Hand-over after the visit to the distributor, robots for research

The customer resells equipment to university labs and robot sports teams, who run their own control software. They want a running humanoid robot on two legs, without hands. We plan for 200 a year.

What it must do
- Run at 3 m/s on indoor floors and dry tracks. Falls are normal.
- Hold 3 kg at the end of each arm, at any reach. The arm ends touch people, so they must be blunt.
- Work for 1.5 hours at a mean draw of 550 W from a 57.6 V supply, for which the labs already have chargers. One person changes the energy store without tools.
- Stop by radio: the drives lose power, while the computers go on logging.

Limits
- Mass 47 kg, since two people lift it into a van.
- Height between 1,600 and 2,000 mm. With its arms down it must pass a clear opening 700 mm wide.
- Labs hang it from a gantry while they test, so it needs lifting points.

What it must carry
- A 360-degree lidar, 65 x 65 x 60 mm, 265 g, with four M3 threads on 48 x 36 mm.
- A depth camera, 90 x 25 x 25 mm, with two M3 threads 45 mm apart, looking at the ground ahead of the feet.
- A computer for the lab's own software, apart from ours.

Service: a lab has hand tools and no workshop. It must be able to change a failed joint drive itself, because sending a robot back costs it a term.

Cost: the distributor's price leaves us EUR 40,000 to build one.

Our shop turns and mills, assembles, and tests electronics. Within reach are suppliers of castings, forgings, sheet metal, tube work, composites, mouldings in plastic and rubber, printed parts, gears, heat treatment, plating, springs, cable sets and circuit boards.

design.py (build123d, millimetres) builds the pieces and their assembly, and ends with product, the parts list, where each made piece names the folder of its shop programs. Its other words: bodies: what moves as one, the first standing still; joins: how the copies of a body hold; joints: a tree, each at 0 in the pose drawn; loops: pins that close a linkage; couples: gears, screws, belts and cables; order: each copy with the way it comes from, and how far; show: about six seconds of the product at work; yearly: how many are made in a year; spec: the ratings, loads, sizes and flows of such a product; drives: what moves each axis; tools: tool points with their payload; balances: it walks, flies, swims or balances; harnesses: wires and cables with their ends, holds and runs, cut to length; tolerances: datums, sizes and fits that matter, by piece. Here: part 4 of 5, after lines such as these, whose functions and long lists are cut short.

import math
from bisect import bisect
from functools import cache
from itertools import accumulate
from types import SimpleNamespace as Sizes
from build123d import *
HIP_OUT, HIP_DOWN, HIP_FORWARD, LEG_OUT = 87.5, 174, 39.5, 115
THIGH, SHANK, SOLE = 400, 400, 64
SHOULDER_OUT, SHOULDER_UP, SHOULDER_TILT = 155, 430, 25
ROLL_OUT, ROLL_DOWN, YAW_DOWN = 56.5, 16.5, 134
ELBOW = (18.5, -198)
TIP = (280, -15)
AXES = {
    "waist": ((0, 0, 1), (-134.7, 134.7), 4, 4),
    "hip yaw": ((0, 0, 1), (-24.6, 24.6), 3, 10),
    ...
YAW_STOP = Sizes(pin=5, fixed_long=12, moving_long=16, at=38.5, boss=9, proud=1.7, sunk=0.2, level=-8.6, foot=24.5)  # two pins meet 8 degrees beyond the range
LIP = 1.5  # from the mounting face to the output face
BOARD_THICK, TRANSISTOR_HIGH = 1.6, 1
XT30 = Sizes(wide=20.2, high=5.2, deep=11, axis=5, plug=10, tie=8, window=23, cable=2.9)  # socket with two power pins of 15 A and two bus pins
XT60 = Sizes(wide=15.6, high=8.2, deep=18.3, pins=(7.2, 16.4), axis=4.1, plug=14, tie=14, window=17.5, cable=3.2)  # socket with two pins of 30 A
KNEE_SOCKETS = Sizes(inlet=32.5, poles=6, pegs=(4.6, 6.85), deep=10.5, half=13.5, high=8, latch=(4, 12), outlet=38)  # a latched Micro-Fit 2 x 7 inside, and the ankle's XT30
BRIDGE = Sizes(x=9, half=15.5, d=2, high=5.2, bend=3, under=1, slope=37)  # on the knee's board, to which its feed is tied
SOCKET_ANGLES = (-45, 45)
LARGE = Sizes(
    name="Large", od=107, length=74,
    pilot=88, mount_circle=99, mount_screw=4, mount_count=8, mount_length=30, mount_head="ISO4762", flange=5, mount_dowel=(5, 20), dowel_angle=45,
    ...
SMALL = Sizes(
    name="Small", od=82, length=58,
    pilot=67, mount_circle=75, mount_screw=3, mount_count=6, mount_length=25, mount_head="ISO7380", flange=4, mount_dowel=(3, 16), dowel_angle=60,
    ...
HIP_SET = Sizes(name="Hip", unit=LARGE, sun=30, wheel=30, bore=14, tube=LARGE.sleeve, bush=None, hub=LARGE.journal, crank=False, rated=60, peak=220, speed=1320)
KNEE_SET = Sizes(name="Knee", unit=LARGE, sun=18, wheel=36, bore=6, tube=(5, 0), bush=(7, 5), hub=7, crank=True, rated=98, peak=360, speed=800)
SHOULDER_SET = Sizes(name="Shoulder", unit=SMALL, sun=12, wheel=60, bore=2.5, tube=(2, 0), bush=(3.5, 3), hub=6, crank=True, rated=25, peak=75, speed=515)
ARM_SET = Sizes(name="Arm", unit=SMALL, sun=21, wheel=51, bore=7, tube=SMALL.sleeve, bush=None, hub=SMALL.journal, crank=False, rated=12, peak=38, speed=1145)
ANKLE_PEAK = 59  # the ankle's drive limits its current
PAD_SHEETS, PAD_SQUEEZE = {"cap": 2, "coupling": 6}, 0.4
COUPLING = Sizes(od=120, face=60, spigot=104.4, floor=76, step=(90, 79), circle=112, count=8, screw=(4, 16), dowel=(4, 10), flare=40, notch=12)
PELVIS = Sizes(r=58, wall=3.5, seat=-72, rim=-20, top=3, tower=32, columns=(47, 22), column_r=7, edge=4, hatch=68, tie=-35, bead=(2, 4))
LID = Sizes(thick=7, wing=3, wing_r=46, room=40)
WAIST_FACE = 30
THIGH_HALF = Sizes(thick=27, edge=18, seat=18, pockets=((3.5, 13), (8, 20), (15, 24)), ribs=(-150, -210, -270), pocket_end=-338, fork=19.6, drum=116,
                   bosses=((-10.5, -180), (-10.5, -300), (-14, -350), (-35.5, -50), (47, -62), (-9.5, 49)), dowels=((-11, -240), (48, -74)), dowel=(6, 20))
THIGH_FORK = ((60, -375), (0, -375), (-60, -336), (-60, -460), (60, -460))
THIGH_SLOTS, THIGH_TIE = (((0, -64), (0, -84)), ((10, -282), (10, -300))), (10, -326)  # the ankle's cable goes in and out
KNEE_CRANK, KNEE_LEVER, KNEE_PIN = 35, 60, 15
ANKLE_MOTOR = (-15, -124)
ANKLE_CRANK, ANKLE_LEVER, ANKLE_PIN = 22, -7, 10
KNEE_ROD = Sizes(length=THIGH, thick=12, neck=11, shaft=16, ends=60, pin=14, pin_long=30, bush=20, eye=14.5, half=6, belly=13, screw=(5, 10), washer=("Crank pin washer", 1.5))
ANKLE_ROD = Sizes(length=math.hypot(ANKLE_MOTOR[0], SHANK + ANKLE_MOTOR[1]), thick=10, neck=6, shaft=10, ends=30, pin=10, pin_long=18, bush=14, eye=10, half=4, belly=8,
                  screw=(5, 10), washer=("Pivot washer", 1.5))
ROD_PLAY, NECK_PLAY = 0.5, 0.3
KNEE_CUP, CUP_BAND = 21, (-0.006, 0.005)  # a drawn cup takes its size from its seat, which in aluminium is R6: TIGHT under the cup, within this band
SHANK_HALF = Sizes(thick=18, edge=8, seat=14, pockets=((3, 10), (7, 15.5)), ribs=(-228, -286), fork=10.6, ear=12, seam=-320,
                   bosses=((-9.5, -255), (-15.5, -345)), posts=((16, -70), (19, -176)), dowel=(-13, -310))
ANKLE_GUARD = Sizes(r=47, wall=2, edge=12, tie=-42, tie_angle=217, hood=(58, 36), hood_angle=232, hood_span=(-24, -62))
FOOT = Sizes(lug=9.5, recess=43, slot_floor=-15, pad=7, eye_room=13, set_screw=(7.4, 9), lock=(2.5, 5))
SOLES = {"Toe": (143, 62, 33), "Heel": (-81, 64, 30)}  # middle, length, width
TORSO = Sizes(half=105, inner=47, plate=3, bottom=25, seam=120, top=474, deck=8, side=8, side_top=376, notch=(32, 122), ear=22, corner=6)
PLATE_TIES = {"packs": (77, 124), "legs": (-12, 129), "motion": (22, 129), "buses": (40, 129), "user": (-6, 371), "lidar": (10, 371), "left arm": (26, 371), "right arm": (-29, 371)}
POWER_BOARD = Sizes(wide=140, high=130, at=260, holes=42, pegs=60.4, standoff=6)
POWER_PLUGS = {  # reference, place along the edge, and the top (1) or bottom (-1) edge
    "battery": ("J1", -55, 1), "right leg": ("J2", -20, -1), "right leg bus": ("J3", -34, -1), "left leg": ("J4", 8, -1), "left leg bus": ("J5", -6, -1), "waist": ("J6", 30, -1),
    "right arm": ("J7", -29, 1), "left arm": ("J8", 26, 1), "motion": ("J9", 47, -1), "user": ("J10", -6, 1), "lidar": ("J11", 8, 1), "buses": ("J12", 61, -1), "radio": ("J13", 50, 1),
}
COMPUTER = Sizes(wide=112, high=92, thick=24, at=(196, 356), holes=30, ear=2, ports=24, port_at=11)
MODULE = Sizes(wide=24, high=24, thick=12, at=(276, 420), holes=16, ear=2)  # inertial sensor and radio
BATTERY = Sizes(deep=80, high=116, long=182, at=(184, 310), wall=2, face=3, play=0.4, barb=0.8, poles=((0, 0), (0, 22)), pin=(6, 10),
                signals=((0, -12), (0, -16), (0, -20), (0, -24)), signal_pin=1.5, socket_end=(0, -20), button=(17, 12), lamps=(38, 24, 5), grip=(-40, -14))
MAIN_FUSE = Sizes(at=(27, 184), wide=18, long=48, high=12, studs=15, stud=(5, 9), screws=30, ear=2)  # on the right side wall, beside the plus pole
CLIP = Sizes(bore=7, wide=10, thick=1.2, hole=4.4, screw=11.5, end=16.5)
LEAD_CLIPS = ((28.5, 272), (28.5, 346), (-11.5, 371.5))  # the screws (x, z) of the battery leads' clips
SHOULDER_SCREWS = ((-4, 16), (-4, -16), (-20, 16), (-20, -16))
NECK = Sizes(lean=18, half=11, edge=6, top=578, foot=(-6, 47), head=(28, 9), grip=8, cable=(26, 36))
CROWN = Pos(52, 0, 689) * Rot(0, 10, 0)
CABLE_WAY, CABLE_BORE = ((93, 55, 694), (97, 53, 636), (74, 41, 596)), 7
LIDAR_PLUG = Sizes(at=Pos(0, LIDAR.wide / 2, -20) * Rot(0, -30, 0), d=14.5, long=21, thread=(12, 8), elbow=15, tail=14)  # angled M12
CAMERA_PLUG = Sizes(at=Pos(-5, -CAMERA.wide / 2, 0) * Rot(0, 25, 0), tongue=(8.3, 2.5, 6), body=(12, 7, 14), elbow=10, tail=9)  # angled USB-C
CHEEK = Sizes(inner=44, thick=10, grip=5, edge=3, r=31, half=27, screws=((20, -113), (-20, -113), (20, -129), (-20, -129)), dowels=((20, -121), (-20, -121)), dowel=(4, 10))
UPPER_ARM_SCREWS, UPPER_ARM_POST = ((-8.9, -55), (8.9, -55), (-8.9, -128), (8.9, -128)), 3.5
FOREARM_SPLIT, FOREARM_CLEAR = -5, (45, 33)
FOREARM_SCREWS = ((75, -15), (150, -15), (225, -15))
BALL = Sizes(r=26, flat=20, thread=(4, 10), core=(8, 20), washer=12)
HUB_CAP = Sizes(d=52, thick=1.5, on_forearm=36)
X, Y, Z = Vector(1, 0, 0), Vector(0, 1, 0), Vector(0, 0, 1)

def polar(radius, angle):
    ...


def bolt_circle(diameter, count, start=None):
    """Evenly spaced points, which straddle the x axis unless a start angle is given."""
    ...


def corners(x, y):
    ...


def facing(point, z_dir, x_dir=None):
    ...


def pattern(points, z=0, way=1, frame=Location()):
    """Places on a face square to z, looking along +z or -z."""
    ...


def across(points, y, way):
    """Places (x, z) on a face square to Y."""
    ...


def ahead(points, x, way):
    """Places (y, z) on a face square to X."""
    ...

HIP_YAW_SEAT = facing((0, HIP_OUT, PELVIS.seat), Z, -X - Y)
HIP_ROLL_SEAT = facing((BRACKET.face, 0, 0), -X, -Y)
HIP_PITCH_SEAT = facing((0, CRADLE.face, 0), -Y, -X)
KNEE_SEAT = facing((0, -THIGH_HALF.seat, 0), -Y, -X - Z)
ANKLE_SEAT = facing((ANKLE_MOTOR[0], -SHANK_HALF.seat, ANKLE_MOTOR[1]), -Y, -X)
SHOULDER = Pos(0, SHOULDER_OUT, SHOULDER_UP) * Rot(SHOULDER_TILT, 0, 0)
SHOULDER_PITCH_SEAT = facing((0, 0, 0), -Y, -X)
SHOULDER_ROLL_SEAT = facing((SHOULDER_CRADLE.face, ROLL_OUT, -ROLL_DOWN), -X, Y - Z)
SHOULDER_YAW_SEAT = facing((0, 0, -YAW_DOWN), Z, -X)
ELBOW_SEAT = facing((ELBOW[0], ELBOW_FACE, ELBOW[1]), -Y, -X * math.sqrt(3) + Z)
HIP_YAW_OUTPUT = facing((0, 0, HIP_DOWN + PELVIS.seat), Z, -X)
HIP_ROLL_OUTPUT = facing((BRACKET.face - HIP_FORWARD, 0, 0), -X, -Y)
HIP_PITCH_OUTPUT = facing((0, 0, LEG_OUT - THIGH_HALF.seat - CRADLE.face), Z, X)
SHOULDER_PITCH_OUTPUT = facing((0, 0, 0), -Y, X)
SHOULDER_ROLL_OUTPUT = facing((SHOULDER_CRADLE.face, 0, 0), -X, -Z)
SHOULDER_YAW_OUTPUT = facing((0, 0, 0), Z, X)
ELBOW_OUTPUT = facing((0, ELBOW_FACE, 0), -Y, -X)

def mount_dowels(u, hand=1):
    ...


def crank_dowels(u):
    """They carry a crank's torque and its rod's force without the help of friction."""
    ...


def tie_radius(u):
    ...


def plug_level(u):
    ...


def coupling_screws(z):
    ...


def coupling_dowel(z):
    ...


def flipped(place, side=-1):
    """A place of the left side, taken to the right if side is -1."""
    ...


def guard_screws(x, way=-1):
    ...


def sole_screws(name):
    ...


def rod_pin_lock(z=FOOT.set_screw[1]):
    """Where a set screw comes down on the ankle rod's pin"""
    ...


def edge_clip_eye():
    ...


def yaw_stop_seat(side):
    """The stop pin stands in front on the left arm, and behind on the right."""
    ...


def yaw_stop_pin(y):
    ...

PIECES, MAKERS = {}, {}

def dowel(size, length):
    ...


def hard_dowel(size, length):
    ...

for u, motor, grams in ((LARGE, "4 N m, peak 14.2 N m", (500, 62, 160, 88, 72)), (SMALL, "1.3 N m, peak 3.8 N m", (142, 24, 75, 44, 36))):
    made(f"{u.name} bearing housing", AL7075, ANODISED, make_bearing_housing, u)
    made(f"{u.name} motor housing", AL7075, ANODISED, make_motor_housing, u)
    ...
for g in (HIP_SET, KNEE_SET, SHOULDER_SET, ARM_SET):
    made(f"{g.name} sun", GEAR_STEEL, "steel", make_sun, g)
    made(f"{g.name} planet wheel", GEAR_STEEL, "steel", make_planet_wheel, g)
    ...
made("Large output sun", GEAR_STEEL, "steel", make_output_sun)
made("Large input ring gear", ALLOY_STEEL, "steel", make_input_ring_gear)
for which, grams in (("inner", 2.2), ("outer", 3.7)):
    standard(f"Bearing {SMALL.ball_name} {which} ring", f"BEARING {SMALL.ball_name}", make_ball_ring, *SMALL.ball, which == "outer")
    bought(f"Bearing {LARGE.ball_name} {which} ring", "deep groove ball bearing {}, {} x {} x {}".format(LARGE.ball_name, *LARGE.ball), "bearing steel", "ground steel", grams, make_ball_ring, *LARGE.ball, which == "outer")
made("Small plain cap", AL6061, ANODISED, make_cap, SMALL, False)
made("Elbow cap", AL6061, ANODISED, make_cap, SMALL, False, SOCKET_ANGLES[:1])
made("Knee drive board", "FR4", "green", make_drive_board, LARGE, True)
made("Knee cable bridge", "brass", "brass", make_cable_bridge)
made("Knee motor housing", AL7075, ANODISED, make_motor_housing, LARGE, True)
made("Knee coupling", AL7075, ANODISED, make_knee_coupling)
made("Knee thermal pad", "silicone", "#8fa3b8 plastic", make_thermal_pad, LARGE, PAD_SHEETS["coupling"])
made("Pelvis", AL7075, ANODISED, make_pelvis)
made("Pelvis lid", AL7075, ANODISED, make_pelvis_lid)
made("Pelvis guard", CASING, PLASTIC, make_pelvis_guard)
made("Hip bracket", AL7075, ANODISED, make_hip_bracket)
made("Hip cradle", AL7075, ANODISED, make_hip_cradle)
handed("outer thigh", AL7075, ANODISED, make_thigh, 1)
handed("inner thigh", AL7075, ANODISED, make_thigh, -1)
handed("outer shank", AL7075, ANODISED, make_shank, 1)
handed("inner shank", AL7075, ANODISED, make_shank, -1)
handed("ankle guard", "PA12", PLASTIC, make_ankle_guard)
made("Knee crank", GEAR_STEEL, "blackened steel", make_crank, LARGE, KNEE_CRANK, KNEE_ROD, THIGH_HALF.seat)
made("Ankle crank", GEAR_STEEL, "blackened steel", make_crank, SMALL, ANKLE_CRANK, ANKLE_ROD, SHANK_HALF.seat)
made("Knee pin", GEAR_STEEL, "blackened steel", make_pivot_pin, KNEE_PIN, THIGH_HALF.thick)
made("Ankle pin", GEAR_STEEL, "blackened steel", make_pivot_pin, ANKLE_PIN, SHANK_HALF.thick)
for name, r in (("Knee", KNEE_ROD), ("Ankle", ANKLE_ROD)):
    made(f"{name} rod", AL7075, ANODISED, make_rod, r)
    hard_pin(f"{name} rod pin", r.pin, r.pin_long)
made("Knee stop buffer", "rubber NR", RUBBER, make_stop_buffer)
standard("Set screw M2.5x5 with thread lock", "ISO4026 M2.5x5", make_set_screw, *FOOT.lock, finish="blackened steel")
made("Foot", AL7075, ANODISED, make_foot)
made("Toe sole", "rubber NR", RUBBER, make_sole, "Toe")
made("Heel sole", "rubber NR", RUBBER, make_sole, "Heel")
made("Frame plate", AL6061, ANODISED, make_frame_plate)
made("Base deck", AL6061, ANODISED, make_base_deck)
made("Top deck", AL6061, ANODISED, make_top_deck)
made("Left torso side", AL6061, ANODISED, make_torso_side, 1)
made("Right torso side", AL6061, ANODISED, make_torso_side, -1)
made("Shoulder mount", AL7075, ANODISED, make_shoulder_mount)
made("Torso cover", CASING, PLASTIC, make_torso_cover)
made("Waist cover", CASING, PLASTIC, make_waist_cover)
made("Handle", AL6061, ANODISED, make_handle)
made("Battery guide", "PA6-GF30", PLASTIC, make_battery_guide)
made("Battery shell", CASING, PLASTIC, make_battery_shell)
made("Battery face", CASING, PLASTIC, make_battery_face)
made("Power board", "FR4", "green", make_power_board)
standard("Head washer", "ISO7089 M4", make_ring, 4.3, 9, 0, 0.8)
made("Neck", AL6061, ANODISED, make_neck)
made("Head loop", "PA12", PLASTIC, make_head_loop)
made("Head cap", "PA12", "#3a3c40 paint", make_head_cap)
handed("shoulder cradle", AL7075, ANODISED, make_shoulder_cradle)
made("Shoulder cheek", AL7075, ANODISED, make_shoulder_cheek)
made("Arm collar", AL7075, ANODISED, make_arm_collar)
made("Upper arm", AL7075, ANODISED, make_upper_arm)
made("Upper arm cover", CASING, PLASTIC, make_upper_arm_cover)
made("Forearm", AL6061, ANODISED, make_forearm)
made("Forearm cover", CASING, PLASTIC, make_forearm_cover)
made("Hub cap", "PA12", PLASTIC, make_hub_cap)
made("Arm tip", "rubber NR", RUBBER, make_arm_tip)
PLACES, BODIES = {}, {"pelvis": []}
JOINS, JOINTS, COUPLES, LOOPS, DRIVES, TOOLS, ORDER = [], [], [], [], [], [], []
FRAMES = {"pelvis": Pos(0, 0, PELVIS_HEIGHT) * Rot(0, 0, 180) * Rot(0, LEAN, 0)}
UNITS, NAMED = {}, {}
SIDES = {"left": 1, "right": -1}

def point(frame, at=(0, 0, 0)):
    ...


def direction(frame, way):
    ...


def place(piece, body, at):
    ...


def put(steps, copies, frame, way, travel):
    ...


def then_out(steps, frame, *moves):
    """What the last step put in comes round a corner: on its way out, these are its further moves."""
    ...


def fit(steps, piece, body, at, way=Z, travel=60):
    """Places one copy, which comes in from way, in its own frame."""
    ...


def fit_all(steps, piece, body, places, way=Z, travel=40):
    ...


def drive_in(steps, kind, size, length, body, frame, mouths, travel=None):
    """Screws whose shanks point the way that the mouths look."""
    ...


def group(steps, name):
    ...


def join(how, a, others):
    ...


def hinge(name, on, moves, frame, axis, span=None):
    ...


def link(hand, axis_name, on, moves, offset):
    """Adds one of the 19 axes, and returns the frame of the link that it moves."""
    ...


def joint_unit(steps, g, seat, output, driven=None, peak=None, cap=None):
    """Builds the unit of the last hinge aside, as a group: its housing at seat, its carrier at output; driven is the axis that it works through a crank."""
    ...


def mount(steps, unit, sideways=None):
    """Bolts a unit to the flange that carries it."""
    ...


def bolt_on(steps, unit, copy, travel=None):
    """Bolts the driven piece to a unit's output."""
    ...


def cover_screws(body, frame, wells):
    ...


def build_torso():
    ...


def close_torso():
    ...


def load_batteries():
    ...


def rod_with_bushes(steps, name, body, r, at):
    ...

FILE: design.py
def crank_drive(steps, hand, axis_name, g, on, seat, lever, radius, far, peak=None):
    """A unit with its crank, parallel to a lever on the next link; returns the unit, the place of the rod and the point of its far end."""
    side, name, frame = SIDES[hand], f"{hand} {axis_name}", FRAMES[on]
    x, z = polar(1, lever - AXES[axis_name][2 + (side < 0)])
    output = frame * flipped(facing(seat.position, -Y, (x, 0, z)), side)
    hinge(f"{name} crank", on, f"{name} crank", output, direction(frame, Y))
    unit = joint_unit(steps, g, frame * flipped(seat, side), output, name, peak, "Small plain cap")
    pin = Vector(seat.position.X + radius * x, 0, seat.position.Z + radius * z)
    down = Vector(-seat.position.X, 0, -far - seat.position.Z)
    rod = frame * facing(pin, -down, down.cross(Y))
    hinge(f"{name} rod", f"{name} crank", f"{name} rod", rod, direction(frame, Y))
    return unit, rod, point(frame, pin + down)


def retain_rod(steps, body, at, r, side):
    washer, thick = r.washer
    mouth, = across([(0, 0)], side * (r.thick / 2 + ROD_PLAY + thick), -side)
    fit(steps, washer, body, at * mouth, -Z, 10)
    drive_in(steps, "ISO7380", *r.screw, body, at, [mouth])


def pivot(steps, piece, body, at, half):
    fit(steps, piece, body, at, Z, 2 * half + 5)
    fit(steps, "Pivot washer", body, at * Pos(0, 0, -half - 1.5), -Z, 10)
    drive_in(steps, "ISO7380", 5, 10, body, at, [Pos(0, 0, -half - 1.5)])

def build_leg(hand):
    side, Hand = SIDES[hand], hand.capitalize()
    yaw_link, roll_link, thigh_link, shank_link, foot_link = (f"{hand} {n}" for n in ("hip yaw link", "hip roll link", "thigh", "shank", "foot"))
    yaw, over = FRAMES[yaw_link], Rot(0 if side > 0 else 180, 0, 0)
    bolt_on(ORDER, UNITS[f"{hand} hip yaw"], place("Hip bracket", yaw_link, yaw))
    roll = link(hand, "hip roll", yaw_link, roll_link, Pos(HIP_FORWARD, 0, 0))
    mount(ORDER, unit := joint_unit(ORDER, HIP_SET, yaw * flipped(HIP_ROLL_SEAT, side), roll * over * HIP_ROLL_OUTPUT))
    bolt_on(ORDER, unit, place("Hip cradle", roll_link, roll * over))
    thigh = link(hand, "hip pitch", roll_link, thigh_link, Pos(0, side * LEG_OUT, 0))
    clocked = KNEE_SEAT * Rot(0, 0, 0 if side > 0 else 90)  # the same socket looks down both thighs
    knee_seat = thigh * flipped(clocked, side)
    unit = joint_unit(ORDER, HIP_SET, roll * flipped(HIP_PITCH_SEAT, side), knee_seat * HIP_PITCH_OUTPUT)
    mount(ORDER, unit, X * 130)
    back = bolt_on(ORDER, unit, place("Knee coupling", thigh_link, knee_seat))
    NAMED[hand, "pad"] = fit(ORDER, "Knee thermal pad", thigh_link, knee_seat * Pos(0, 0, LARGE.roof - PAD_SHEETS["coupling"]), -Z, 30)
    join("glue", back, NAMED[hand, "pad"])

    shank = link(hand, "knee", thigh_link, shank_link, Pos(0, 0, -THIGH))
    foot = link(hand, "ankle", shank_link, foot_link, Pos(0, 0, -SHANK))
    unit, knee_rod, pin = crank_drive(ORDER, hand, "knee", KNEE_SET, thigh_link, clocked, KNEE_LEVER, KNEE_CRANK, THIGH)
    LOOPS.append({"between": [f"{hand} knee rod", shank_link], "at": pin, "axis": direction(thigh, Y)})
    join("press", back, fit(ORDER, hard_dowel(*COUPLING.dowel), thigh_link, knee_seat * coupling_dowel(COUPLING.face - COUPLING.dowel[1] / 2)[0], -Z, 15))
    put(ORDER, [unit.group], unit.seat, -Z, 40)
    for mouth in coupling_screws(LARGE.band[1]):
        drive_in(ORDER, "ISO4762", *COUPLING.screw, thigh_link, knee_seat, [mouth], COUPLING.screw[1] + 1)
        then_out(ORDER, knee_seat, Vector(mouth.position.X, mouth.position.Y).normalized() * 2, Z * -60)
    inner_thigh = NAMED[hand, "thigh"] = fit(ORDER, f"{Hand} inner thigh", thigh_link, thigh, Y * side, 30)
    drive_in(ORDER, LARGE.mount_head, LARGE.mount_screw, LARGE.mount_length, thigh_link, knee_seat, pattern(bolt_circle(LARGE.mount_circle, LARGE.mount_count), -LARGE.flange))
    bolt_on(ORDER, unit, place("Knee crank", f"{hand} knee crank", unit.output))
    for at in across(THIGH_HALF.dowels, -side * THIGH_HALF.dowel[1] / 2, side):
        join("press", inner_thigh, fit(ORDER, hard_dowel(*THIGH_HALF.dowel), thigh_link, thigh * at, Z, 40))
    a, b = (Vector(x, 0, z) for x, z in THIGH_FORK[1:3])
    join("glue", inner_thigh, fit(ORDER, "Knee stop buffer", thigh_link, thigh * facing(a + (b - a).normalized() * 16, (b - a).cross(Y), b - a), Z, 10))

    lower = group(ORDER, f"{hand} lower leg")
    inner = fit(lower, f"{Hand} inner shank", shank_link, shank)
    needles = lambda half, way: join("press", half, fit(lower, "Knee needle bearing", shank_link, shank * across([(0, 0)], way * (SHANK_HALF.thick - 12.2), way)[0], Z, 20))
    needles(inner, -side)
    join("press", inner, fit_all(lower, dowel(4, 8), shank_link, [shank * p for p in across([SHANK_HALF.dowel], -5 * side, side)]))
    unit, ankle_rod, pin = crank_drive(lower, hand, "ankle", SHOULDER_SET, shank_link, ANKLE_SEAT, ANKLE_LEVER, ANKLE_CRANK, SHANK, ANKLE_PEAK)
    LOOPS.append({"between": [f"{hand} ankle rod", foot_link], "at": pin, "axis": direction(shank, Y)})
    mount(lower, unit)
    bolt_on(lower, unit, place("Ankle crank", f"{hand} ankle crank", unit.output))
    blade = group(lower, foot_link)
    NAMED[hand, "foot"] = fit(blade, "Foot", foot_link, foot)
    for way in (1, -1):
        join("press", NAMED[hand, "foot"], fit(blade, "Ankle bush", foot_link, foot * across([(0, 0)], way * FOOT.lug, way)[0], Z, 15))
    for name in SOLES:
        join("glue", NAMED[hand, "foot"], fit(blade, f"{name} sole", foot_link, foot, -Z, 15))
    drive_in(blade, "ISO7380", 3, 8, foot_link, foot, pattern(sole_screws("Toe") + sole_screws("Heel"), FOOT.pad - SOLE - 3))
    put(blade, [rod_with_bushes(blade, "Ankle", f"{hand} ankle rod", ANKLE_ROD, ankle_rod)], foot, Z, 40)
    join("press", NAMED[hand, "foot"], fit(blade, "Ankle rod pin", foot_link, foot * across([polar(ANKLE_CRANK, ANKLE_LEVER)], -ANKLE_ROD.pin_long / 2, 1)[0], Z, 30))
    pin_top = polar(ANKLE_CRANK, ANKLE_LEVER)[1] + ANKLE_ROD.pin / 2
    fit(blade, "Set screw M2.5x5 with thread lock", foot_link, foot * rod_pin_lock(pin_top + FOOT.lock[1])[0] * Rot(180, 0, 0), Z, 15)
    put(lower, [f"@{foot_link}"], shank, Y * side, 40)
    retain_rod(lower, f"{hand} ankle crank", ankle_rod, ANKLE_ROD, side)
    rod_pin = fit(lower, "Knee rod pin", shank_link, shank * across([polar(KNEE_CRANK, KNEE_LEVER)], -side * KNEE_ROD.pin_long / 2, side)[0], Z, 40)
    put(lower, [rod_with_bushes(lower, "Knee", f"{hand} knee rod", KNEE_ROD, knee_rod)], shank, Y * side, 30)
    needles(outer := fit(lower, f"{Hand} outer shank", shank_link, shank, Y * side, 40), side)
    drive_in(lower, "ISO4762", 3, 20, shank_link, shank, across(SHANK_HALF.bosses + SHANK_HALF.posts, 13 * side, -side))
    join("press", rod_pin, [inner, outer])
    pivot(lower, "Ankle pin", shank_link, shank * across([(0, -SHANK)], 0, side)[0], SHANK_HALF.thick)

    washer = lambda way: fit(ORDER, "Knee thrust washer", thigh_link, thigh * across([(0, -THIGH)], way * THIGH_HALF.fork, -way)[0], Z * -way * side, 30)
    washer(-side)
    put(ORDER, [f"@{hand} lower leg"], thigh, Y * side, 50)
    retain_rod(ORDER, f"{hand} knee crank", knee_rod, KNEE_ROD, side)
    NAMED[hand, "washer"] = washer(side)
    fit(ORDER, f"{Hand} outer thigh", thigh_link, thigh, Y * side, 40)
    drive_in(ORDER, "ISO4762", 3, 20, thigh_link, thigh, across(THIGH_HALF.bosses, 13 * side, -side))
    pivot(ORDER, "Knee pin", thigh_link, thigh * across([(0, -THIGH)], 0, side)[0], THIGH_HALF.thick)
    NAMED[hand, "guard"] = fit(ORDER, f"{Hand} ankle guard", shank_link, shank, Y * -side, 65)
    drive_in(ORDER, "ISO7380", 3, 8, shank_link, shank, across(SHANK_HALF.posts, -side * (SHANK_HALF.thick + 3), side))


def build_arm(hand):
    side, torso = SIDES[hand], FRAMES["torso"]
    pitch_link, roll_link, upper_link, fore_link = (f"{hand} {n}" for n in ("shoulder pitch link", "shoulder roll link", "upper arm", "forearm"))
    shoulder = torso * flipped(SHOULDER, side)
    pitch = link(hand, "shoulder pitch", "torso", pitch_link, flipped(SHOULDER, side))
    block = group(ORDER, f"{hand} shoulder")
    fit(block, "Shoulder mount", "torso", shoulder * Rot(0 if side > 0 else 180, 0, 0))
    mount(block, unit := joint_unit(block, SHOULDER_SET, shoulder * flipped(SHOULDER_PITCH_SEAT, side), pitch * flipped(SHOULDER_PITCH_OUTPUT, side)))
    put(ORDER, [f"@{hand} shoulder"], shoulder, Y * side, 80)
    for way in (1, -1):
        drive_in(ORDER, "ISO7380", 4, 10, "torso", shoulder, ahead([(side * y, z) for y, z in SHOULDER_SCREWS], way * (TORSO.inner + TORSO.plate), -way))
    bolt_on(ORDER, unit, place(f"{hand.capitalize()} shoulder cradle", pitch_link, pitch))

    roll = link(hand, "shoulder roll", pitch_link, roll_link, Pos(0, side * ROLL_OUT, -ROLL_DOWN) * Rot(-side * SHOULDER_TILT, 0, 0))
    mount(ORDER, unit := joint_unit(ORDER, SHOULDER_SET, pitch * flipped(SHOULDER_ROLL_SEAT, side), roll * SHOULDER_ROLL_OUTPUT))
    cheek = bolt_on(ORDER, unit, place("Shoulder cheek", roll_link, roll), 35)
    join("press", cheek, fit_all(ORDER, hard_dowel(*CHEEK.dowel), roll_link, [roll * p for p in ahead(CHEEK.dowels, CHEEK.inner + CHEEK.dowel[1] / 2, -1)], Z, 15))
    join("glue", cheek, fit(ORDER, "Hub cap", roll_link, roll * facing((CHEEK.inner + CHEEK.thick - HUB_CAP.thick, 0, 0), X), Z, 10))  # adhesive tape

    upper = link(hand, "shoulder yaw", roll_link, upper_link, Pos(0, 0, -YAW_DOWN))
    cup = group(ORDER, f"{hand} collar")
    collar, stop = fit(cup, "Arm collar", roll_link, roll), YAW_STOP
    join("press", collar, fit(cup, hard_dowel(stop.pin, stop.fixed_long), roll_link, roll * yaw_stop_seat(side) * Pos(0, 0, stop.sunk), Z, 15))
    mount(cup, unit := joint_unit(cup, ARM_SET, roll * SHOULDER_YAW_SEAT, upper * SHOULDER_YAW_OUTPUT))
    put(ORDER, [f"@{hand} collar"], roll, -X, CHEEK.dowel[1] / 2 + 0.5)
    then_out(ORDER, roll, Z * -70)
    drive_in(ORDER, "ISO4762", 4, 12, roll_link, roll, ahead(CHEEK.screws, CHEEK.inner + CHEEK.grip, -1))
    NAMED[hand, "upper arm"] = bolt_on(ORDER, unit, place("Upper arm", upper_link, upper))
    then_out(ORDER, upper, Y * -50)
    join("press", NAMED[hand, "upper arm"], fit(ORDER, hard_dowel(stop.pin, stop.moving_long), upper_link, upper * yaw_stop_pin(stop.foot)[0], Z, 15))

    fore = link(hand, "elbow", upper_link, fore_link, Pos(ELBOW[0], 0, ELBOW[1]))
    NAMED[hand, "elbow screw"] = mount(ORDER, unit := joint_unit(ORDER, ARM_SET, upper * ELBOW_SEAT, fore * ELBOW_OUTPUT, cap="Elbow cap"))[0]
    fit(ORDER, "Upper arm cover", upper_link, upper, -Y, 45)
    cover_screws(upper_link, upper, across(UPPER_ARM_SCREWS, 0, -1))
    forearm = bolt_on(ORDER, unit, place("Forearm", fore_link, fore), 30)
    join("glue", forearm, fit(ORDER, "Hub cap", fore_link, fore * facing((0, HUB_CAP.on_forearm, 0), Y), Z, 10))  # adhesive tape
    fit(ORDER, "Forearm cover", fore_link, fore, -Y, 45)
    cover_screws(fore_link, fore, across(FOREARM_SCREWS, FOREARM_SPLIT, -1))
    tip = fit(ORDER, "Arm tip", fore_link, ball := fore * facing((TIP[0], 0, TIP[1]), X), Z, 20)
    fit(ORDER, "Arm tip spacer", fore_link, ball * Pos(0, 0, -BALL.flat))
    fit(ORDER, "Arm tip washer", fore_link, ball * Pos(0, 0, BALL.core[1] - BALL.flat))
    drive_in(ORDER, "ISO4762", 4, 30, fore_link, ball, pattern([(0, 0)], BALL.core[1] + 1 - BALL.flat, -1))
    TOOLS.append({"on": tip, "at": point(ball), "payload_kg": 3})


fit(ORDER, "Pelvis", "pelvis", pelvis := FRAMES["pelvis"])
for hand, side in SIDES.items():
    yaw = link(hand, "hip yaw", "pelvis", f"{hand} hip yaw link", Pos(0, side * HIP_OUT, -HIP_DOWN))
    mount(ORDER, joint_unit(ORDER, HIP_SET, pelvis * flipped(HIP_YAW_SEAT, side), yaw * HIP_YAW_OUTPUT))
fit(ORDER, "Pelvis lid", "pelvis", pelvis)
drive_in(ORDER, "ISO4762", 6, 16, "pelvis", pelvis, pattern(corners(*PELVIS.columns), PELVIS.top + LID.thick, -1))
for face in (pelvis, pelvis * Rot(0, 0, 180)):
    fit(ORDER, "Pelvis guard", "pelvis", face, X, 20)
    cover_screws("pelvis", face, guard_screws(PELVIS.r, 1))
build_torso()
for hand in SIDES:
    build_leg(hand)
load_batteries()
for hand in SIDES:
    build_arm(hand)
close_torso()


# ================================================================ wiring, inside
# Rails: the two packs in series give 57.6 V (67.2 V full) once they are seated and their buttons are pressed; through a 50 A fuse at the plus pole, AWG8 and an XT90.
#   VM, behind the power board's motor switch. The stop handset's receiver precharges VM, then holds that switch closed. Blade fuses for 80 V that break 1000 A:
#     each leg 30 A on XT60 plugs, waist 15 A on AWG16, each arm 7.5 A on AWG20; the knee's board fuses the ankle's AWG16 with 10 A.
#     A push-off takes 48 A for 0.2 s of a 0.67 s stride: 26 A rms in a leg, and 40 A in the battery. One hip or knee at rated torque and full speed takes 24 A.
#   Three converters of 12 V, 3.3 A: motion computer 2.5 A; user computer with the camera 2.6 A; lidar 0.6 A, and 1.5 A as it starts.
#     A fourth gives the stop receiver its 5 V. Camera and inertial sensor have 5 V from their computers.
# The amps of the wires are the root mean squares of a sprint.
# Each unit's board drives its motor and reads its two encoders; power and a screened RS-485 pair go on from unit to unit. There are no brakes.
#   When VM goes, a capacitor on the board keeps the bridge's three lower transistors on, which shorts the motor's windings.
#   Where a chain twists in a hollow shaft it has no braid, and each pole is split into as many fine wires as the twist asks:
#   waist 1000 degrees a metre (AWG14 bears 1430); hip pitch 1900 and shoulder yaw 1800 (AWG20 bears 2550), where the bus is two fine wires, twisted together.
#   Three buses, terminated at their ends: each leg: (power board), hip yaw, hip roll, hip pitch, knee, ankle;
#   trunk: left elbow to shoulder, (power board and waist), right shoulder to elbow.
HARNESSES = []
PACK_WIRE, TRUNK_WIRE, HIP_WIRE, BRANCH_WIRE, ARM_WIRE, FINE_WIRE = "AWG8 silicone", "AWG14 PTFE flex", "4 mm2 PTFE flex", "AWG16 PTFE", "AWG20 PTFE", "AWG20 PTFE flex"
PACK_AMPS, LEG_AMPS = 40, 26
ANKLE_BUNDLE, KNEE_BUNDLE, TRUNK_BUNDLE = 4.8, 5.8, 8.8
XT60_CUP = 4.3  # mm2 that its solder cup takes
torso = FRAMES["torso"]


def socket(joint, number, side=1, bus=False, **more):
    """A unit's socket; on the right side the two at its rim change places. A large unit's bus has sockets of its own, and the knee's inlet looks inward."""
    unit, number = UNITS[joint], 3 - number if side < 0 else number
    out = polar(1, 180 if joint.endswith("knee") and number == 1 else SOCKET_ANGLES[number - 1])
    return {"board": unit.board, "ref": f"J{number + 2 * bus}", "out": direction(unit.seat, out), "keyed": "a label with the axis and socket", **more}


def large_sockets(name, joint, number, side=1, **more):
    return {name: socket(joint, number, side, mm2=XT60_CUP, **more), f"{name} bus": socket(joint, number, side, True, **more)}


def outlet(name, **more):
    ref, _, edge = POWER_PLUGS[name]
    return {"board": "Power board-1", "ref": ref, "out": direction(torso, Z * edge), "keyed": "a label with the limb", **more}


def terminal(piece, by, at, out, row, copy=1, **more):
    frame = PLACES[piece][copy - 1]
    return {"on": f"{piece}-{copy}", "by": by, "at": point(frame, at), "out": direction(frame, out), "row": direction(frame, row), **more}


def port(computer, by, column, edge, **more):
    c = COMPUTER
    return terminal(f"{computer} computer", by, (column * c.ports, edge * c.high / 2, c.port_at), Y * edge, X, **more)


def tie(copy, frame, at, along, side=1):
    return {"tie": copy, "at": way(frame, side, at)[0], "along": direction(frame, (along[0], along[1] * side, along[2]))}


def on_plate(name, bundle):
    """A tie on the front of the frame, where a bundle leaves the power board."""
    y, z = PLATE_TIES[name]
    return tie("Frame plate-1", torso, (TORSO.inner + TORSO.plate + bundle / 2, y, z), (0, 0, 1 if z > POWER_BOARD.at else -1))


def tape(copy, frame, at, along, side=1):
    hold = tie(copy, frame, at, along, side)
    return {"by": "tape", "on": hold.pop("tie"), **hold}


def breakout(frame, at, along, side=1):
    return {key: value for key, value in tie(None, frame, at, along, side).items() if key != "tie"}


def way(frame, side, *points):
    return [point(frame, (x, y * side, z)) for x, y, z in points]


def on_tab(joint, number, side=1):
    """The tie behind a unit's plug."""
    unit, number = UNITS[joint], 3 - number if side < 0 else number
    return tie(unit.cap, unit.seat * Rot(0, 0, SOCKET_ANGLES[number - 1]), (tie_radius(unit.u), 0, plug_level(unit.u)), (1, 0, 0))


def data_pair(nets, a, b, pins_a, pins_b):
    """Its screen goes to ground at the first end."""
    return {"kind": "2x0.14 screened twisted pair, 120 ohm, robot cable", "d": 2, "from": a, "to": b,
            "cores": [[net, str(p), str(q), colour, 0.05] for net, p, q, colour in zip(nets, pins_a, pins_b, ("grey", "blue"))]}


def limb_nets(limb=None):
    """Power and the bus pair; from a fuse they leave on their limb's nets."""
    bus = limb in POWER_PLUGS and (limb[0].upper() if limb.endswith("leg") else "T")
    return "GND", f"V_{limb.upper().replace(' ', '_')}>VM" if limb else "VM", *[f"{line}_{bus}>{line}" if bus else line for line in "AB"]


def bus_wires(wire, amps, a="a", b="b", limb=None, large=(), strands=1):
    """large: the ends at which the bus has a plug of its own; strands: the wires that share each pole."""
    nets = limb_nets(limb)
    (bus_a, pins_a), (bus_b, pins_b) = ((f"{end} bus", (1, 2)) if end in large else (end, (3, 4)) for end in (a, b))
    return {"wires": [[net, f"{a}.{pin}", f"{b}.{pin}", f"{wire} {colour}", amps / strands] for pin, net, colour in zip((1, 2), nets, ("black", "red")) for _ in range(strands)],
            "cables": [data_pair(nets[2:], bus_a, bus_b, pins_a, pins_b)]}


def fine_pair(a, b, pins_a, pins_b):
    return [[net, f"{a}.{p}", f"{b}.{q}", f"AWG26 PTFE flex {colour}", 0.05] for net, p, q, colour in zip("AB", pins_a, pins_b, ("grey", "blue"))]


def to_tab(end):
    """The two short runs from a large unit's plugs to the tie on its tab."""
    return [[end, XT60.tie, f"{end} tab"], [f"{end} bus", 33, f"{end} tab"]]


def together(*loads):
    return {key: [item for load in loads for item in load.get(key, [])] for key in ("wires", "cables")}


def ready_made(kind, d, amps):
    return {"cables": [{"kind": kind, "d": d, "from": "a", "to": "b", "amps": amps}]}


def signal_wires(*nets):
    colours = ("red", "white", "blue", "green", "yellow", "brown", "grey")
    return {"wires": [[net, f"a.{pin}", f"b.{pin}", f"AWG26 PTFE {'black' if net == 'GND' else colour}", 0.3] for pin, (net, colour) in enumerate(zip(nets, colours), 1)]}


def harness(name, after, load, start, *stops, cover="braid"):
    """One run from plug to plug: free lengths, points and holds in turn."""
    *stops, end = stops
    holds = {f"hold {k}": s for k, s in enumerate(stops) if isinstance(s, dict)}
    via = ["a", *[f"hold {k}" if isinstance(s, dict) else s for k, s in enumerate(stops)], "b"]
    HARNESSES.append({"name": name, "after": after, "ends": {"a": start, "b": end}, "holds": holds, "runs": [{"via": via, "cover": cover} if cover else via], **load})


def wire_torso():
    after, deck, at = "@battery 2", "Top deck-1", lambda *points: way(torso, 1, *points)
    contact = lambda pack, at, out, row: terminal("Battery socket", "solder", at, out, row, pack, after="Battery socket-2")
    minus, plus = ((0, -84, BATTERY.poles[1][1] + 10), Z, X), ((0, -84, BATTERY.socket_end[1] - 10), -Z, X)
    harness("Pack link", "Battery socket-2", {"wires": [["MID", "a.1", "b.1", f"{PACK_WIRE} yellow", PACK_AMPS]]},
            contact(1, *minus), 64, contact(2, *plus), cover="sleeve")
    for k in (1, 2):
        pilot = lambda pin, z: (end := contact(k, (-10, -80, z), -X, Z)) | {"pins": {str(pin): end["at"]}}
        harness(f"Pilot strap {k}", "Battery socket-2", {"wires": [[f"PILOT_{k}", "a.3", "b.4", "AWG24 PTFE white", 0.01]]}, pilot(3, -8), 20, pilot(4, -20), cover=None)
    clipped, wall = NAMED["clip screw"], TORSO.side - TORSO.half
    stud = lambda end, lean: terminal("Main fuse", "ring M5", (0, -end * MAIN_FUSE.studs, MAIN_FUSE.high), (lean, -end, 0), Z, after=clipped)
    clip = lambda k, x, z: {"by": f"Lead clip-{k}", "at": point(torso, (x - math.copysign(CLIP.screw, x), wall + CLIP.thick + CLIP.bore / 2, z)), "along": direction(torso, Z), "after": clipped}
    harness("Fuse lead", clipped, {"wires": [["PACK", "a.1", "b.1", f"{PACK_WIRE} red", PACK_AMPS]]}, contact(1, *plus), 62, *at((15, -84, 134)), stud(-1, 0.3), cover=None)
    HARNESSES.append({
        "name": "Battery", "after": after, "ends": {"board": outlet("battery"), "fuse": stud(1, -0.1), "pack2": contact(2, *minus)},
        "holds": {"edge": {"by": "Edge clip-1", "at": point(torso, edge_clip_eye()), "along": direction(torso, X)}, **{f"clip {k}": clip(k, *p) for k, p in enumerate(LEAD_CLIPS, 1)}},
        "runs": [{"via": via, "cover": "braid"} for via in (["fuse", 66, "clip 1", 76, "clip 2", 115, *at((18, -82, 385), (26, -54, 414)), "edge"],
                                                           ["pack2", 30, "clip 3", 105, *at((4, -80, 404), (22, -52, 420)), "edge"])] + [["edge", 81, "board"]],
        "wires": [["GND", "pack2.1", "board.1", f"{PACK_WIRE} black", PACK_AMPS], ["VBAT", "fuse.1", "board.2", f"{PACK_WIRE} red", PACK_AMPS]],
    })
    data = lambda pack: contact(pack, (-10, -89, BATTERY.signals[1][1]), -X, Z)
    HARNESSES.append({
        "name": "Battery data", "after": after, "ends": {"computer": port("Motion", "JST GH 4", 1, -1), "pack1": data(1), "pack2": data(2)},
        "holds": {"fork": tie("Frame plate-2", torso * Rot(0, 0, 180), (TORSO.inner + TORSO.plate + 1.7, *PLATE_TIES["packs"]), (0, 0, 1)),
                  "side": tape("Right torso side-1", torso, (-19, TORSO.side - TORSO.half + 1, sum(BATTERY.at) / 2), (0, 0, 1)) | {"after": "Battery socket-2"}},
        "runs": [["computer", 105, *at((-58, -50, 100)), "fork"], ["fork", 85, *at((-48, -80, 160)), "pack1"], ["fork", 135, *at((-48, -84, 172)), "side", 60, "pack2"]],
        "cables": [data_pair((f"CANH_{k}", f"CANL_{k}"), "computer", f"pack{k}", (2 * k - 1, 2 * k), (1, 2)) for k in (1, 2)],
    })
    HARNESSES.append({
        "name": "Waist", "after": after, "ends": {"a": outlet("waist"), **large_sockets("b", "waist", 1)}, "holds": {"fork": breakout(torso, (72, 24, 104), (0, -1, -0.4))},
        "runs": [{"via": ["a", 90, *at((68, 36, 140)), "fork"], "cover": "braid"}, ["fork", 35, "b"], ["fork", 41, "b bus"]], **bus_wires(BRANCH_WIRE, 3, limb="waist", large=["b"]),
    })
    power = lambda name, amps: {"wires": [["GND", "a.1", "b.1", "AWG20 black", amps], [f"+12V_{name}", "a.2", "b.2", "AWG20 red", amps]]}
    on_waist = lambda y, bundle: tape(UNITS["waist"].cap, torso, (-15, y, WAIST_FACE + LARGE.length + bundle / 2), (-1, 0, 0)) | {"after": "@front plate"}
    harness("Motion supply", after, power("MOTION", 2.5), outlet("motion"), 70, on_plate("motion", 3.6), 85, *at((42, 20, 109)), on_waist(20, 3.6), 80, *at((-48, 6, 110)),
            port("Motion", "Micro-Fit 2", 0, -1), cover="twisted")
    harness("Buses", after, signal_wires("A_L", "B_L", "A_R", "B_R", "A_T", "B_T", "GND"), outlet("buses"), 75, on_plate("buses", 3), 95, *at((55, 33, 114), (44, 27, 110)), on_waist(27, 3), 80, *at((-48, 25, 111)),
            port("Motion", "JST GH 7", -1, -1), cover="twisted")
    under_deck = TORSO.top - TORSO.deck - 2
    harness("User supply", after, power("USER", 2.6), outlet("user"), 42, on_plate("user", 3.6), 125, *at((42, 0, 430)), tape(deck, torso, (0, 0, under_deck), (-1, 0, 0)),
            95, *at((-46, 0, 445)), port("User", "Micro-Fit 2", 0, 1), cover="twisted")
    harness("Stop receiver", after, signal_wires("+5V", "RUN", "GND"), outlet("radio"), 115, *at((57, 40, 375), (56, 30, 410)),
            terminal("Radio receiver", "lead", (-MODULE.wide / 2, 0, 6), -X, Y), cover="twisted")
    harness("Inertial sensor", after, signal_wires("+5V", "TX", "RX", "GND"), port("Motion", "JST GH 4", 1, 1), 50, *at((-59, -28, 270)),
            terminal("Inertial sensor", "lead", (-MODULE.wide / 2, 0, 6), -X, Y), cover="twisted")
    harness("Ethernet", after, signal_wires("TX+", "TX-", "RX+", "RX-"), port("Motion", "JST GH 4", -1, 1), 70, *at((-66, 12, 276)), port("User", "JST GH 4", 0, -1), cover="twisted")
    down_the_neck = lambda side: way(torso, side, *CABLE_WAY[1:], (45, 40, 555), (30, 38, 510), (*NECK.cable, 472))
    harness("Depth camera", after, ready_made("USB 3 cable, screened", 3.8, 0.7),
            terminal("Camera plug", "USB-C", (CAMERA_PLUG.tail, -CAMERA_PLUG.elbow, 0), X, Y, on="Depth camera-1", drawn="Camera plug-1"), 300, *down_the_neck(-1),
            tape(deck, torso, (-24, -40, under_deck), (-1, 0, 0)), 80, *at((-50, -26, 440)), port("User", "JST GH 10", 1, 1, fitted_in_place=True), cover=None)
    supply, ethernet = (("GND", "2", "black", 0.6), ("+12V_LIDAR", "1", "red", 0.6)), (("TX+", "4", "orange", 0.05), ("TX-", "5", "white", 0.05), ("RX+", "6", "green", 0.05), ("RX-", "7", "grey", 0.05))
    HARNESSES.append({
        "name": "Lidar", "after": after,
        "ends": {"lidar": terminal("Lidar plug", "M12 12", (LIDAR_PLUG.tail, LIDAR_PLUG.elbow, 0), X, Y, on="Lidar-1", drawn="Lidar plug-1"),
                 "split": {"by": "strip", "body": "torso", **breakout(torso, (-32, 40, under_deck), (-1, 0, 0))},
                 "computer": port("User", "JST GH 4", -1, 1, fitted_in_place=True), "board": outlet("lidar", fitted_in_place=True)},
        "holds": {"deck": tape(deck, torso, (-24, 40, under_deck), (-1, 0, 0)), "rib": tape(deck, torso, (0, 12, under_deck + 1), (1, 0, 0)), "plate": on_plate("lidar", 2)},
        "runs": [["lidar", 355, *way(torso * CROWN, 1, (18, 48, 23), (38, 54, 12)), *down_the_neck(1), "deck", 8, "split"],
                 {"via": ["split", 75, *at((-50, 26, 440)), "computer"], "cover": "twisted"},
                 {"via": ["split", 70, *at((-40, 26, 457), (-24, 13, 459)), "rib", 125, *at((42, 12, 430)), "plate", 42, "board"], "cover": "twisted"}],
        "cables": [{"kind": "6x0.14 screened Ethernet cable, two twisted pairs and two supply cores", "d": 4.2, "from": "lidar", "to": "split",
                    "cores": [[net, pin, pin, colour, amps] for net, pin, colour, amps in supply + ethernet]}],
        "wires": [[net, f"split.{pin}", f"{end}.{k}", f"0.14 mm2 {colour}", amps] for end, cores in (("board", supply), ("computer", ethernet)) for k, (net, pin, colour, amps) in enumerate(cores, 1)],
    })


def wire_trunk():
    """The two legs' circuits go down through the waist to the hip yaw units."""
    down_the_waist = [*way(torso, 1, (53, -11, 116), (40, -7, 111), (14, 0, 120), (3, 0, 116), (0, 0, 108), (0, 0, 95), (0, 0, 65), (0, 0, 20)), *way(pelvis, 1, (0, 0, -25), (20, 0, -60))]
    ends, runs, loads = {}, [["chest", 310, *down_the_waist, "tub"]], []
    holds = {"chest": on_plate("legs", TRUNK_BUNDLE), "tub": tie("Pelvis-1", pelvis, (PELVIS.r - PELVIS.wall - TRUNK_BUNDLE / 2, 0, PELVIS.tie), (0, 0, 1))}
    for hand, side in SIDES.items():
        leg, hip = f"{hand} leg", f"{hand} hip"
        ends |= {leg: outlet(leg, fitted_in_place=True, mm2=XT60_CUP), f"{leg} bus": outlet(f"{leg} bus", fitted_in_place=True), **large_sockets(hip, f"{hand} hip yaw", 2, side, after="@right hip yaw")}
        for plug, longer in (("", 0), (" bus", 15)):
            runs += [[leg + plug, 58 + 2 * side + longer, "chest"], ["tub", 90 + longer, *way(pelvis, side, (34, 8, -8), (8, 14, -5)), hip + plug]]
        loads.append(bus_wires(TRUNK_WIRE, LEG_AMPS, leg, hip, leg, (leg, hip), 2))
    HARNESSES.append({"name": "Legs", "after": "@battery 2", "ends": ends, "holds": holds, "runs": runs, **together(*loads)})


def wire_leg(hand):
    side, Hand, after = SIDES[hand], hand.capitalize(), NAMED[hand, "washer"]
    yaw, thigh, shank = (FRAMES[f"{hand} {n}"] for n in ("hip yaw link", "thigh", "shank"))
    plug = lambda joint, number, **more: socket(f"{hand} {joint}", number, side, **more)
    on_rib = lambda k: tape(NAMED[hand, "thigh"], thigh, (0, -11, THIGH_HALF.ribs[k]), (0, 0, -1), side)
    g, guard = ANKLE_GUARD, NAMED[hand, "guard"]
    on_guard = tie(guard, shank, (ANKLE_MOTOR[0], g.tie, ANKLE_MOTOR[1] + g.r + 2.4), (*polar(1, g.tie_angle), 0), side) | {"after": guard}
    tab = lambda joint, number: on_tab(f"{hand} {joint}", number, side)
    for before, joint, loop in (("hip yaw", "hip roll", [195, *way(pelvis, side, (-98, 75, -20), (-102, 25, -90))]), ("hip roll", "hip pitch", [150, *way(yaw, side, (-90, -64, -72), (-45, -62, -78))])):
        HARNESSES.append({
            "name": f"{Hand} {joint}", "after": after, "ends": large_sockets("a", f"{hand} {before}", 1, side, after="@right hip yaw" if before == "hip yaw" else after) | large_sockets("b", f"{hand} {joint}", 2, side),
            "holds": {"a tab": tab(before, 1), "b tab": tab(joint, 2)}, "runs": [*to_tab("a"), {"via": ["a tab", *loop, "b tab"], "cover": "braid"}, *to_tab("b")],
            **bus_wires(HIP_WIRE, LEG_AMPS, large=("a", "b")),
        })
    poles, (back, up) = KNEE_SOCKETS.poles, polar((BRIDGE.d + KNEE_BUNDLE) / 2, 90 - BRIDGE.slope)
    on_bridge = tie(NAMED[f"{hand} knee", "bridge"], UNITS[f"{hand} knee"].seat, (BRIDGE.x + back, 0, LARGE.board_at + BOARD_THICK + BRIDGE.high + up), (-up, 0, back))
    pitch, rails = UNITS[f"{hand} hip pitch"], ((1, "GND", "black"), (2, "VM", "red"))
    over_plug = pitch.seat * Rot(0, 0, SOCKET_ANGLES[side < 0]) * Pos(0, 0, LARGE.length + 13)
    HARNESSES.append({
        "name": f"{Hand} knee", "after": after,
        "ends": {**large_sockets("a", f"{hand} hip pitch", 1, side), "b": socket(f"{hand} knee", 1, fitted_in_place=True, after=NAMED[hand, "pad"]),
                 "splice": {"by": "splice", "body": pitch.fixed, **breakout(over_plug, (60, 0, 0), (-1, 0, 0))}},
        "holds": {"a tab": tab("hip pitch", 1), "bridge": on_bridge | {"after": NAMED[hand, "pad"]}},
        "runs": [*to_tab("a"), {"via": ["a tab", 38, *way(over_plug, 1, (76, 0, -8)), "splice"], "cover": "braid"},
                 ["splice", 158, *way(over_plug, 1, (16, 0, 0), (0, 0, -17), (0, 0, -83)), "bridge", 14.5, "b"]],
        "wires": [[net, f"a.{pin}", f"splice.{pin}", f"{HIP_WIRE} {colour}", LEG_AMPS] for pin, net, colour in rails]
                 + [[net, f"splice.{pin}", f"b.{(pin - 1) * (poles + 1) + k + 1}", f"{FINE_WIRE} {colour}", round(LEG_AMPS / poles, 2)] for pin, net, colour in rails for k in range(poles)]
                 + fine_pair("a bus", "b", (1, 2), (poles + 1, 2 * poles + 2)),
    })
    harness(f"{Hand} ankle", after, bus_wires(BRANCH_WIRE, 2, limb="ankle"), socket(f"{hand} knee", 2, after=NAMED[f"{hand} knee", "bridge"]), 53, *way(thigh, side, (0, -78, -59)),
            tape(UNITS[f"{hand} knee"].housing, thigh, (0, -44, -(LARGE.od + ANKLE_BUNDLE) / 2), (0, 1, 0), side), 115, *way(thigh, side, (0, -25, -68), (0, -13, -105)), on_rib(0), 65, on_rib(1),
            130, *way(thigh, side, (7, -11, -268), (10, -25, -292)), tie(NAMED[hand, "thigh"], thigh, (THIGH_TIE[0], -THIGH_HALF.thick - 2.4, THIGH_TIE[1]), (0, 0, -1), side),
            165, *way(thigh, side, (4, -42, -392)), on_guard, 75, *way(shank, side, (-48, -62, -70)), plug("ankle", 1))


def wire_arm(hand):
    side, Hand, after = SIDES[hand], hand.capitalize(), NAMED[hand, "elbow screw"]
    pitch, roll, upper = (FRAMES[f"{hand} {n}"] for n in ("shoulder pitch link", "shoulder roll link", "upper arm"))
    plug = lambda joint, number, **more: socket(f"{hand} {joint}", number, side, **more)
    tab, post = lambda joint, number: on_tab(f"{hand} {joint}", number, side), UPPER_ARM_SCREWS[3]
    harness(f"{Hand} shoulder pitch", after, bus_wires(ARM_WIRE, 2, limb=f"{hand} arm"), outlet(f"{hand} arm"), 40, on_plate(f"{hand} arm", 3.8), 135,
            *way(torso, side, (38, 48, 425)), tape("Top deck-1", torso, (-8, 54, TORSO.top - TORSO.deck - 2), (-1, 0, 0), side), 75, *way(torso, side, (-38, 72, 458)),
            tab("shoulder pitch", 1), XT30.tie, plug("shoulder pitch", 1))
    harness(f"{Hand} shoulder roll", after, bus_wires(ARM_WIRE, 1.5), plug("shoulder pitch", 2), XT30.tie, tab("shoulder pitch", 2), 275, *way(torso, side, (-65, 140, 335), (-70, 195, 320)),
            tab("shoulder roll", 2), XT30.tie, plug("shoulder roll", 2))
    harness(f"{Hand} shoulder yaw", after, bus_wires(ARM_WIRE, 1), plug("shoulder roll", 1), XT30.tie, tab("shoulder roll", 1), 175, *way(pitch, side, (-42, 125, -18)),
            *way(roll, side, (-80, 45, -35), (-60, 48, -75)), tab("shoulder yaw", 1), XT30.tie, plug("shoulder yaw", 1))
    HARNESSES.append({
        "name": f"{Hand} elbow", "after": after, "ends": {"a": plug("shoulder yaw", 2, fitted_in_place=True), "b": socket(f"{hand} elbow", 1)},
        "holds": {"tab": tab("shoulder yaw", 2), "braid end": breakout(roll, (-14, -14, -59), (1, 1, -0.3), side),
                  "post": tie(NAMED[hand, "upper arm"], upper, (post[0] - UPPER_ARM_POST - 2.4, 7, post[1] - 1), (0, -1, -0.4))},
        "runs": [{"via": ["a", XT30.tie, "tab", 75, *way(roll, side, (-46, -46, -70), (-30, -30, -58)), "braid end"], "cover": "braid"},
                 ["braid end", 230, *way(roll, side, (0, 0, -72), (0, 0, -100), (0, 0, -134)), *way(upper, 1, (0, 0, -30), (0, 18, -100)), "post", 60, *way(upper, 1, (3, -24, -136)), "b"]],
        "wires": bus_wires(FINE_WIRE, 0.5)["wires"] + fine_pair("a", "b", (3, 4), (3, 4)),
    })


wire_torso()
wire_trunk()
for hand in SIDES:
    wire_leg(hand)
    wire_arm(hand)


def stride(**angles):
    move = {}
    for key, both in angles.items():
        name = key.replace("_", " ")
        for hand, angle, drawn in zip(("",) if name == "waist" else SIDES, both, AXES[name][2:]):
            move[f"{hand} {name}".strip()] = angle - drawn
    return {"move": move, "seconds": 0.5}


RUN = [
    stride(waist=(0,), hip_yaw=(0, 0), hip_roll=(1, 1), hip_pitch=(-62, -22), knee=(112, 42), ankle=(-20, -26), shoulder_pitch=(0, 0), shoulder_roll=(28, -28), shoulder_yaw=(-25, 25), elbow=(10, 10)),
    stride(waist=(-8,), hip_yaw=(-8, -3), hip_roll=(-4, -4), hip_pitch=(-75, 18), knee=(60, 75), ankle=(-30, 15), shoulder_pitch=(45, -45), shoulder_roll=(36, -25), shoulder_yaw=(-25, 39), elbow=(28, -10)),
    stride(waist=(0,), hip_yaw=(0, 0), hip_roll=(-1, -1), hip_pitch=(-22, -62), knee=(42, 112), ankle=(-26, -20), shoulder_pitch=(0, 0), shoulder_roll=(28, -28), shoulder_yaw=(-25, 25), elbow=(10, 10)),
    stride(waist=(8,), hip_yaw=(3, 8), hip_roll=(4, 4), hip_pitch=(18, -75), knee=(75, 60), ankle=(15, -30), shoulder_pitch=(-45, 45), shoulder_roll=(25, -36), shoulder_yaw=(-39, 25), elbow=(-10, 28)),
]


# The pivots of knee and ankle pass through both halves of a link
TOLERANCES = {}

for half, way_out in (("Left outer", 1), ("Left inner", -1), ("Right outer", -1), ("Right inner", 1)):
    for limb, sizes, pins, close, pivots in (("thigh", THIGH_HALF, THIGH_HALF.dowels, 0.04, [-THIGH]), ("shank", SHANK_HALF, [polar(KNEE_CRANK, KNEE_LEVER)], 0.05, [0, -SHANK])):
        seats = [{"at": [round(x, 3), (7 if limb == "shank" else 3) * way_out, round(z, 3)], "position": close} for x, z in pins]
        TOLERANCES[f"{half} {limb}"] = {"features": seats + [{"at": [0, (sizes.fork + 2) * way_out, z], "position": 0.05} for z in pivots]}
        if limb == "shank":
            TOLERANCES[f"{half} {limb}"]["features"][1]["size"] = CUP_BAND
for name, r in (("Knee", KNEE_ROD), ("Ankle", ANKLE_ROD)):
    TOLERANCES[f"{name} rod"] = {"features": [{"at": [0, 0, round(z, 3)], "size": CUP_BAND} for z in (0, -r.length)]}
# Three dowels pass from a carrier into its crank
for g, crank in ((KNEE_SET, "Knee crank"), (SHOULDER_SET, "Ankle crank")):
    for piece, z in ((f"{g.name} carrier", LIP + 2), (crank, LIP - 2)):
        TOLERANCES[piece] = {"features": [{"at": [round(x, 3), round(y, 3), z], "position": 0.02} for x, y in crank_dowels(g.unit)]}
# Two dowels pass through a unit's bearing housing and ring gear
for u in (LARGE, SMALL):
    for piece, z in (("bearing housing", u.ring_flange[0] / 2), ("ring gear", sum(u.ring_flange) / 2)):
        TOLERANCES[f"{u.name} {piece}"] = {"features": [{"at": [round(x, 3), round(y, 3), z], "position": 0.03} for x, y in mount_dowels(u)]}


def copies(piece):
    shape = MAKERS[piece]()
    return [at * shape for at in PLACES[piece]]


if __name__ == "__main__":
    assembly = Compound(children=[
        *copies("Large bearing housing"),  # Large bearing housing
        *copies("Large motor housing"),  # Large motor housing
        *copies("Large cap"),  # Large cap
        *copies("Large ring gear"),  # Large ring gear
        *copies("Large carrier plate"),  # Large carrier plate
        *copies("Large planet pinion"),  # Large planet pinion
        *copies("Large rotor shaft"),  # Large rotor shaft
        *copies("Large drive board"),  # Large drive board
        *copies("Large thermal pad"),  # Large thermal pad
        *copies("Large grommet"),  # Large grommet
        *copies("Large stator"),  # Large stator
        *copies("Large windings"),  # Large windings
        *copies("Large rotor"),  # Large rotor
        *copies("Large output bearing outer ring"),  # Large output bearing outer ring
        *copies("Large output bearing inner ring"),  # Large output bearing inner ring
        *copies("Large output seal"),  # Large output seal
        *copies("Large planet needle bearing"),  # Large planet needle bearing
        *copies("Large planet pin"),  # Large planet pin
        *copies("Large planet washer"),  # Large planet washer
        *copies("Large rotor encoder magnet"),  # Large rotor encoder magnet
        *copies("Large rotor snap ring"),  # Large rotor snap ring
        *copies("Large rotor wave washer"),  # Large rotor wave washer
        *copies("Small bearing housing"),  # Small bearing housing
        *copies("Small motor housing"),  # Small motor housing
        *copies("Small cap"),  # Small cap
        *copies("Small ring gear"),  # Small ring gear
        *copies("Small carrier plate"),  # Small carrier plate
        *copies("Small planet pinion"),  # Small planet pinion
        *copies("Small rotor shaft"),  # Small rotor shaft
        *copies("Small drive board"),  # Small drive board
        *copies("Small thermal pad"),  # Small thermal pad
        *copies("Small grommet"),  # Small grommet
        *copies("Small stator"),  # Small stator
        *copies("Small windings"),  # Small windings
        *copies("Small rotor"),  # Small rotor
        *copies("Small output bearing outer ring"),  # Small output bearing outer ring
        *copies("Small output bearing inner ring"),  # Small output bearing inner ring
        *copies("Small output seal"),  # Small output seal
        *copies("Small planet needle bearing"),  # Small planet needle bearing
        *copies("Small planet pin"),  # Small planet pin
        *copies("Small planet washer"),  # Small planet washer
        *copies("Small rotor encoder magnet"),  # Small rotor encoder magnet
        *copies("Small rotor snap ring"),  # Small rotor snap ring
        *copies("Small rotor wave washer"),  # Small rotor wave washer
        *copies("Hip sun"),  # Hip sun
        *copies("Hip planet wheel"),  # Hip planet wheel
        *copies("Hip carrier"),  # Hip carrier
        *copies("Hip cable sleeve"),  # Hip cable sleeve
        *copies("Hip encoder hub"),  # Hip encoder hub
        *copies("Hip output encoder magnet"),  # Hip output encoder magnet
        *copies("Hip input carrier"),  # Hip input carrier
        *copies("Knee sun"),  # Knee sun
        *copies("Knee planet wheel"),  # Knee planet wheel
        *copies("Knee carrier"),  # Knee carrier
        *copies("Knee encoder spindle"),  # Knee encoder spindle
        *copies("Knee encoder hub"),  # Knee encoder hub
        *copies("Knee output encoder magnet"),  # Knee output encoder magnet
        *copies("Knee spindle bush"),  # Knee spindle bush
        *copies("Knee input carrier"),  # Knee input carrier
        *copies("Shoulder sun"),  # Shoulder sun
        *copies("Shoulder planet wheel"),  # Shoulder planet wheel
        *copies("Shoulder carrier"),  # Shoulder carrier
        *copies("Shoulder encoder spindle"),  # Shoulder encoder spindle
        *copies("Shoulder encoder hub"),  # Shoulder encoder hub
        *copies("Shoulder output encoder magnet"),  # Shoulder output encoder magnet
        *copies("Shoulder spindle bush"),  # Shoulder spindle bush
        *copies("Arm sun"),  # Arm sun
        *copies("Arm planet wheel"),  # Arm planet wheel
        *copies("Arm carrier"),  # Arm carrier
        *copies("Arm cable sleeve"),  # Arm cable sleeve
        *copies("Arm encoder hub"),  # Arm encoder hub
        *copies("Arm output encoder magnet"),  # Arm output encoder magnet
        *copies("Large output sun"),  # Large output sun
        *copies("Large input ring gear"),  # Large input ring gear
        *copies("Input planet pin"),  # Input planet pin
        *copies("Input planet needle bearing"),  # Input planet needle bearing
        *copies("Input planet washer"),  # Input planet washer
        *copies("Input carrier washer"),  # Input carrier washer
        *copies("Output sun washer"),  # Output sun washer
        *copies("Bearing 6801 inner ring"),  # Bearing 6801 inner ring
        *copies("Bearing 6704 inner ring"),  # Bearing 6704 inner ring
        *copies("Bearing 6801 outer ring"),  # Bearing 6801 outer ring
        *copies("Bearing 6704 outer ring"),  # Bearing 6704 outer ring
        *copies("Small plain cap"),  # Small plain cap
        *copies("Elbow cap"),  # Elbow cap
        *copies("Knee drive board"),  # Knee drive board
        *copies("Knee cable bridge"),  # Knee cable bridge
        *copies("Knee motor housing"),  # Knee motor housing
        *copies("Knee coupling"),  # Knee coupling
        *copies("Knee thermal pad"),  # Knee thermal pad
        *copies("Pelvis"),  # Pelvis
        *copies("Pelvis lid"),  # Pelvis lid
        *copies("Pelvis guard"),  # Pelvis guard
        *copies("Hip bracket"),  # Hip bracket
        *copies("Hip cradle"),  # Hip cradle
        *copies("Left outer thigh"),  # Left outer thigh
        *copies("Right outer thigh"),  # Right outer thigh
        *copies("Left inner thigh"),  # Left inner thigh
        *copies("Right inner thigh"),  # Right inner thigh
        *copies("Left outer shank"),  # Left outer shank
        *copies("Right outer shank"),  # Right outer shank
        *copies("Left inner shank"),  # Left inner shank
        *copies("Right inner shank"),  # Right inner shank
        *copies("Left ankle guard"),  # Left ankle guard
        *copies("Right ankle guard"),  # Right ankle guard
        *copies("Knee crank"),  # Knee crank
        *copies("Ankle crank"),  # Ankle crank
        *copies("Knee pin"),  # Knee pin
        *copies("Ankle pin"),  # Ankle pin
        *copies("Knee rod"),  # Knee rod
        *copies("Knee rod pin"),  # Knee rod pin
        *copies("Ankle rod"),  # Ankle rod
        *copies("Ankle rod pin"),  # Ankle rod pin
        *copies("Knee rod bush"),  # Knee rod bush
        *copies("Ankle rod bush"),  # Ankle rod bush
        *copies("Knee needle bearing"),  # Knee needle bearing
        *copies("Knee thrust washer"),  # Knee thrust washer
        *copies("Ankle bush"),  # Ankle bush
        *copies("Crank pin washer"),  # Crank pin washer
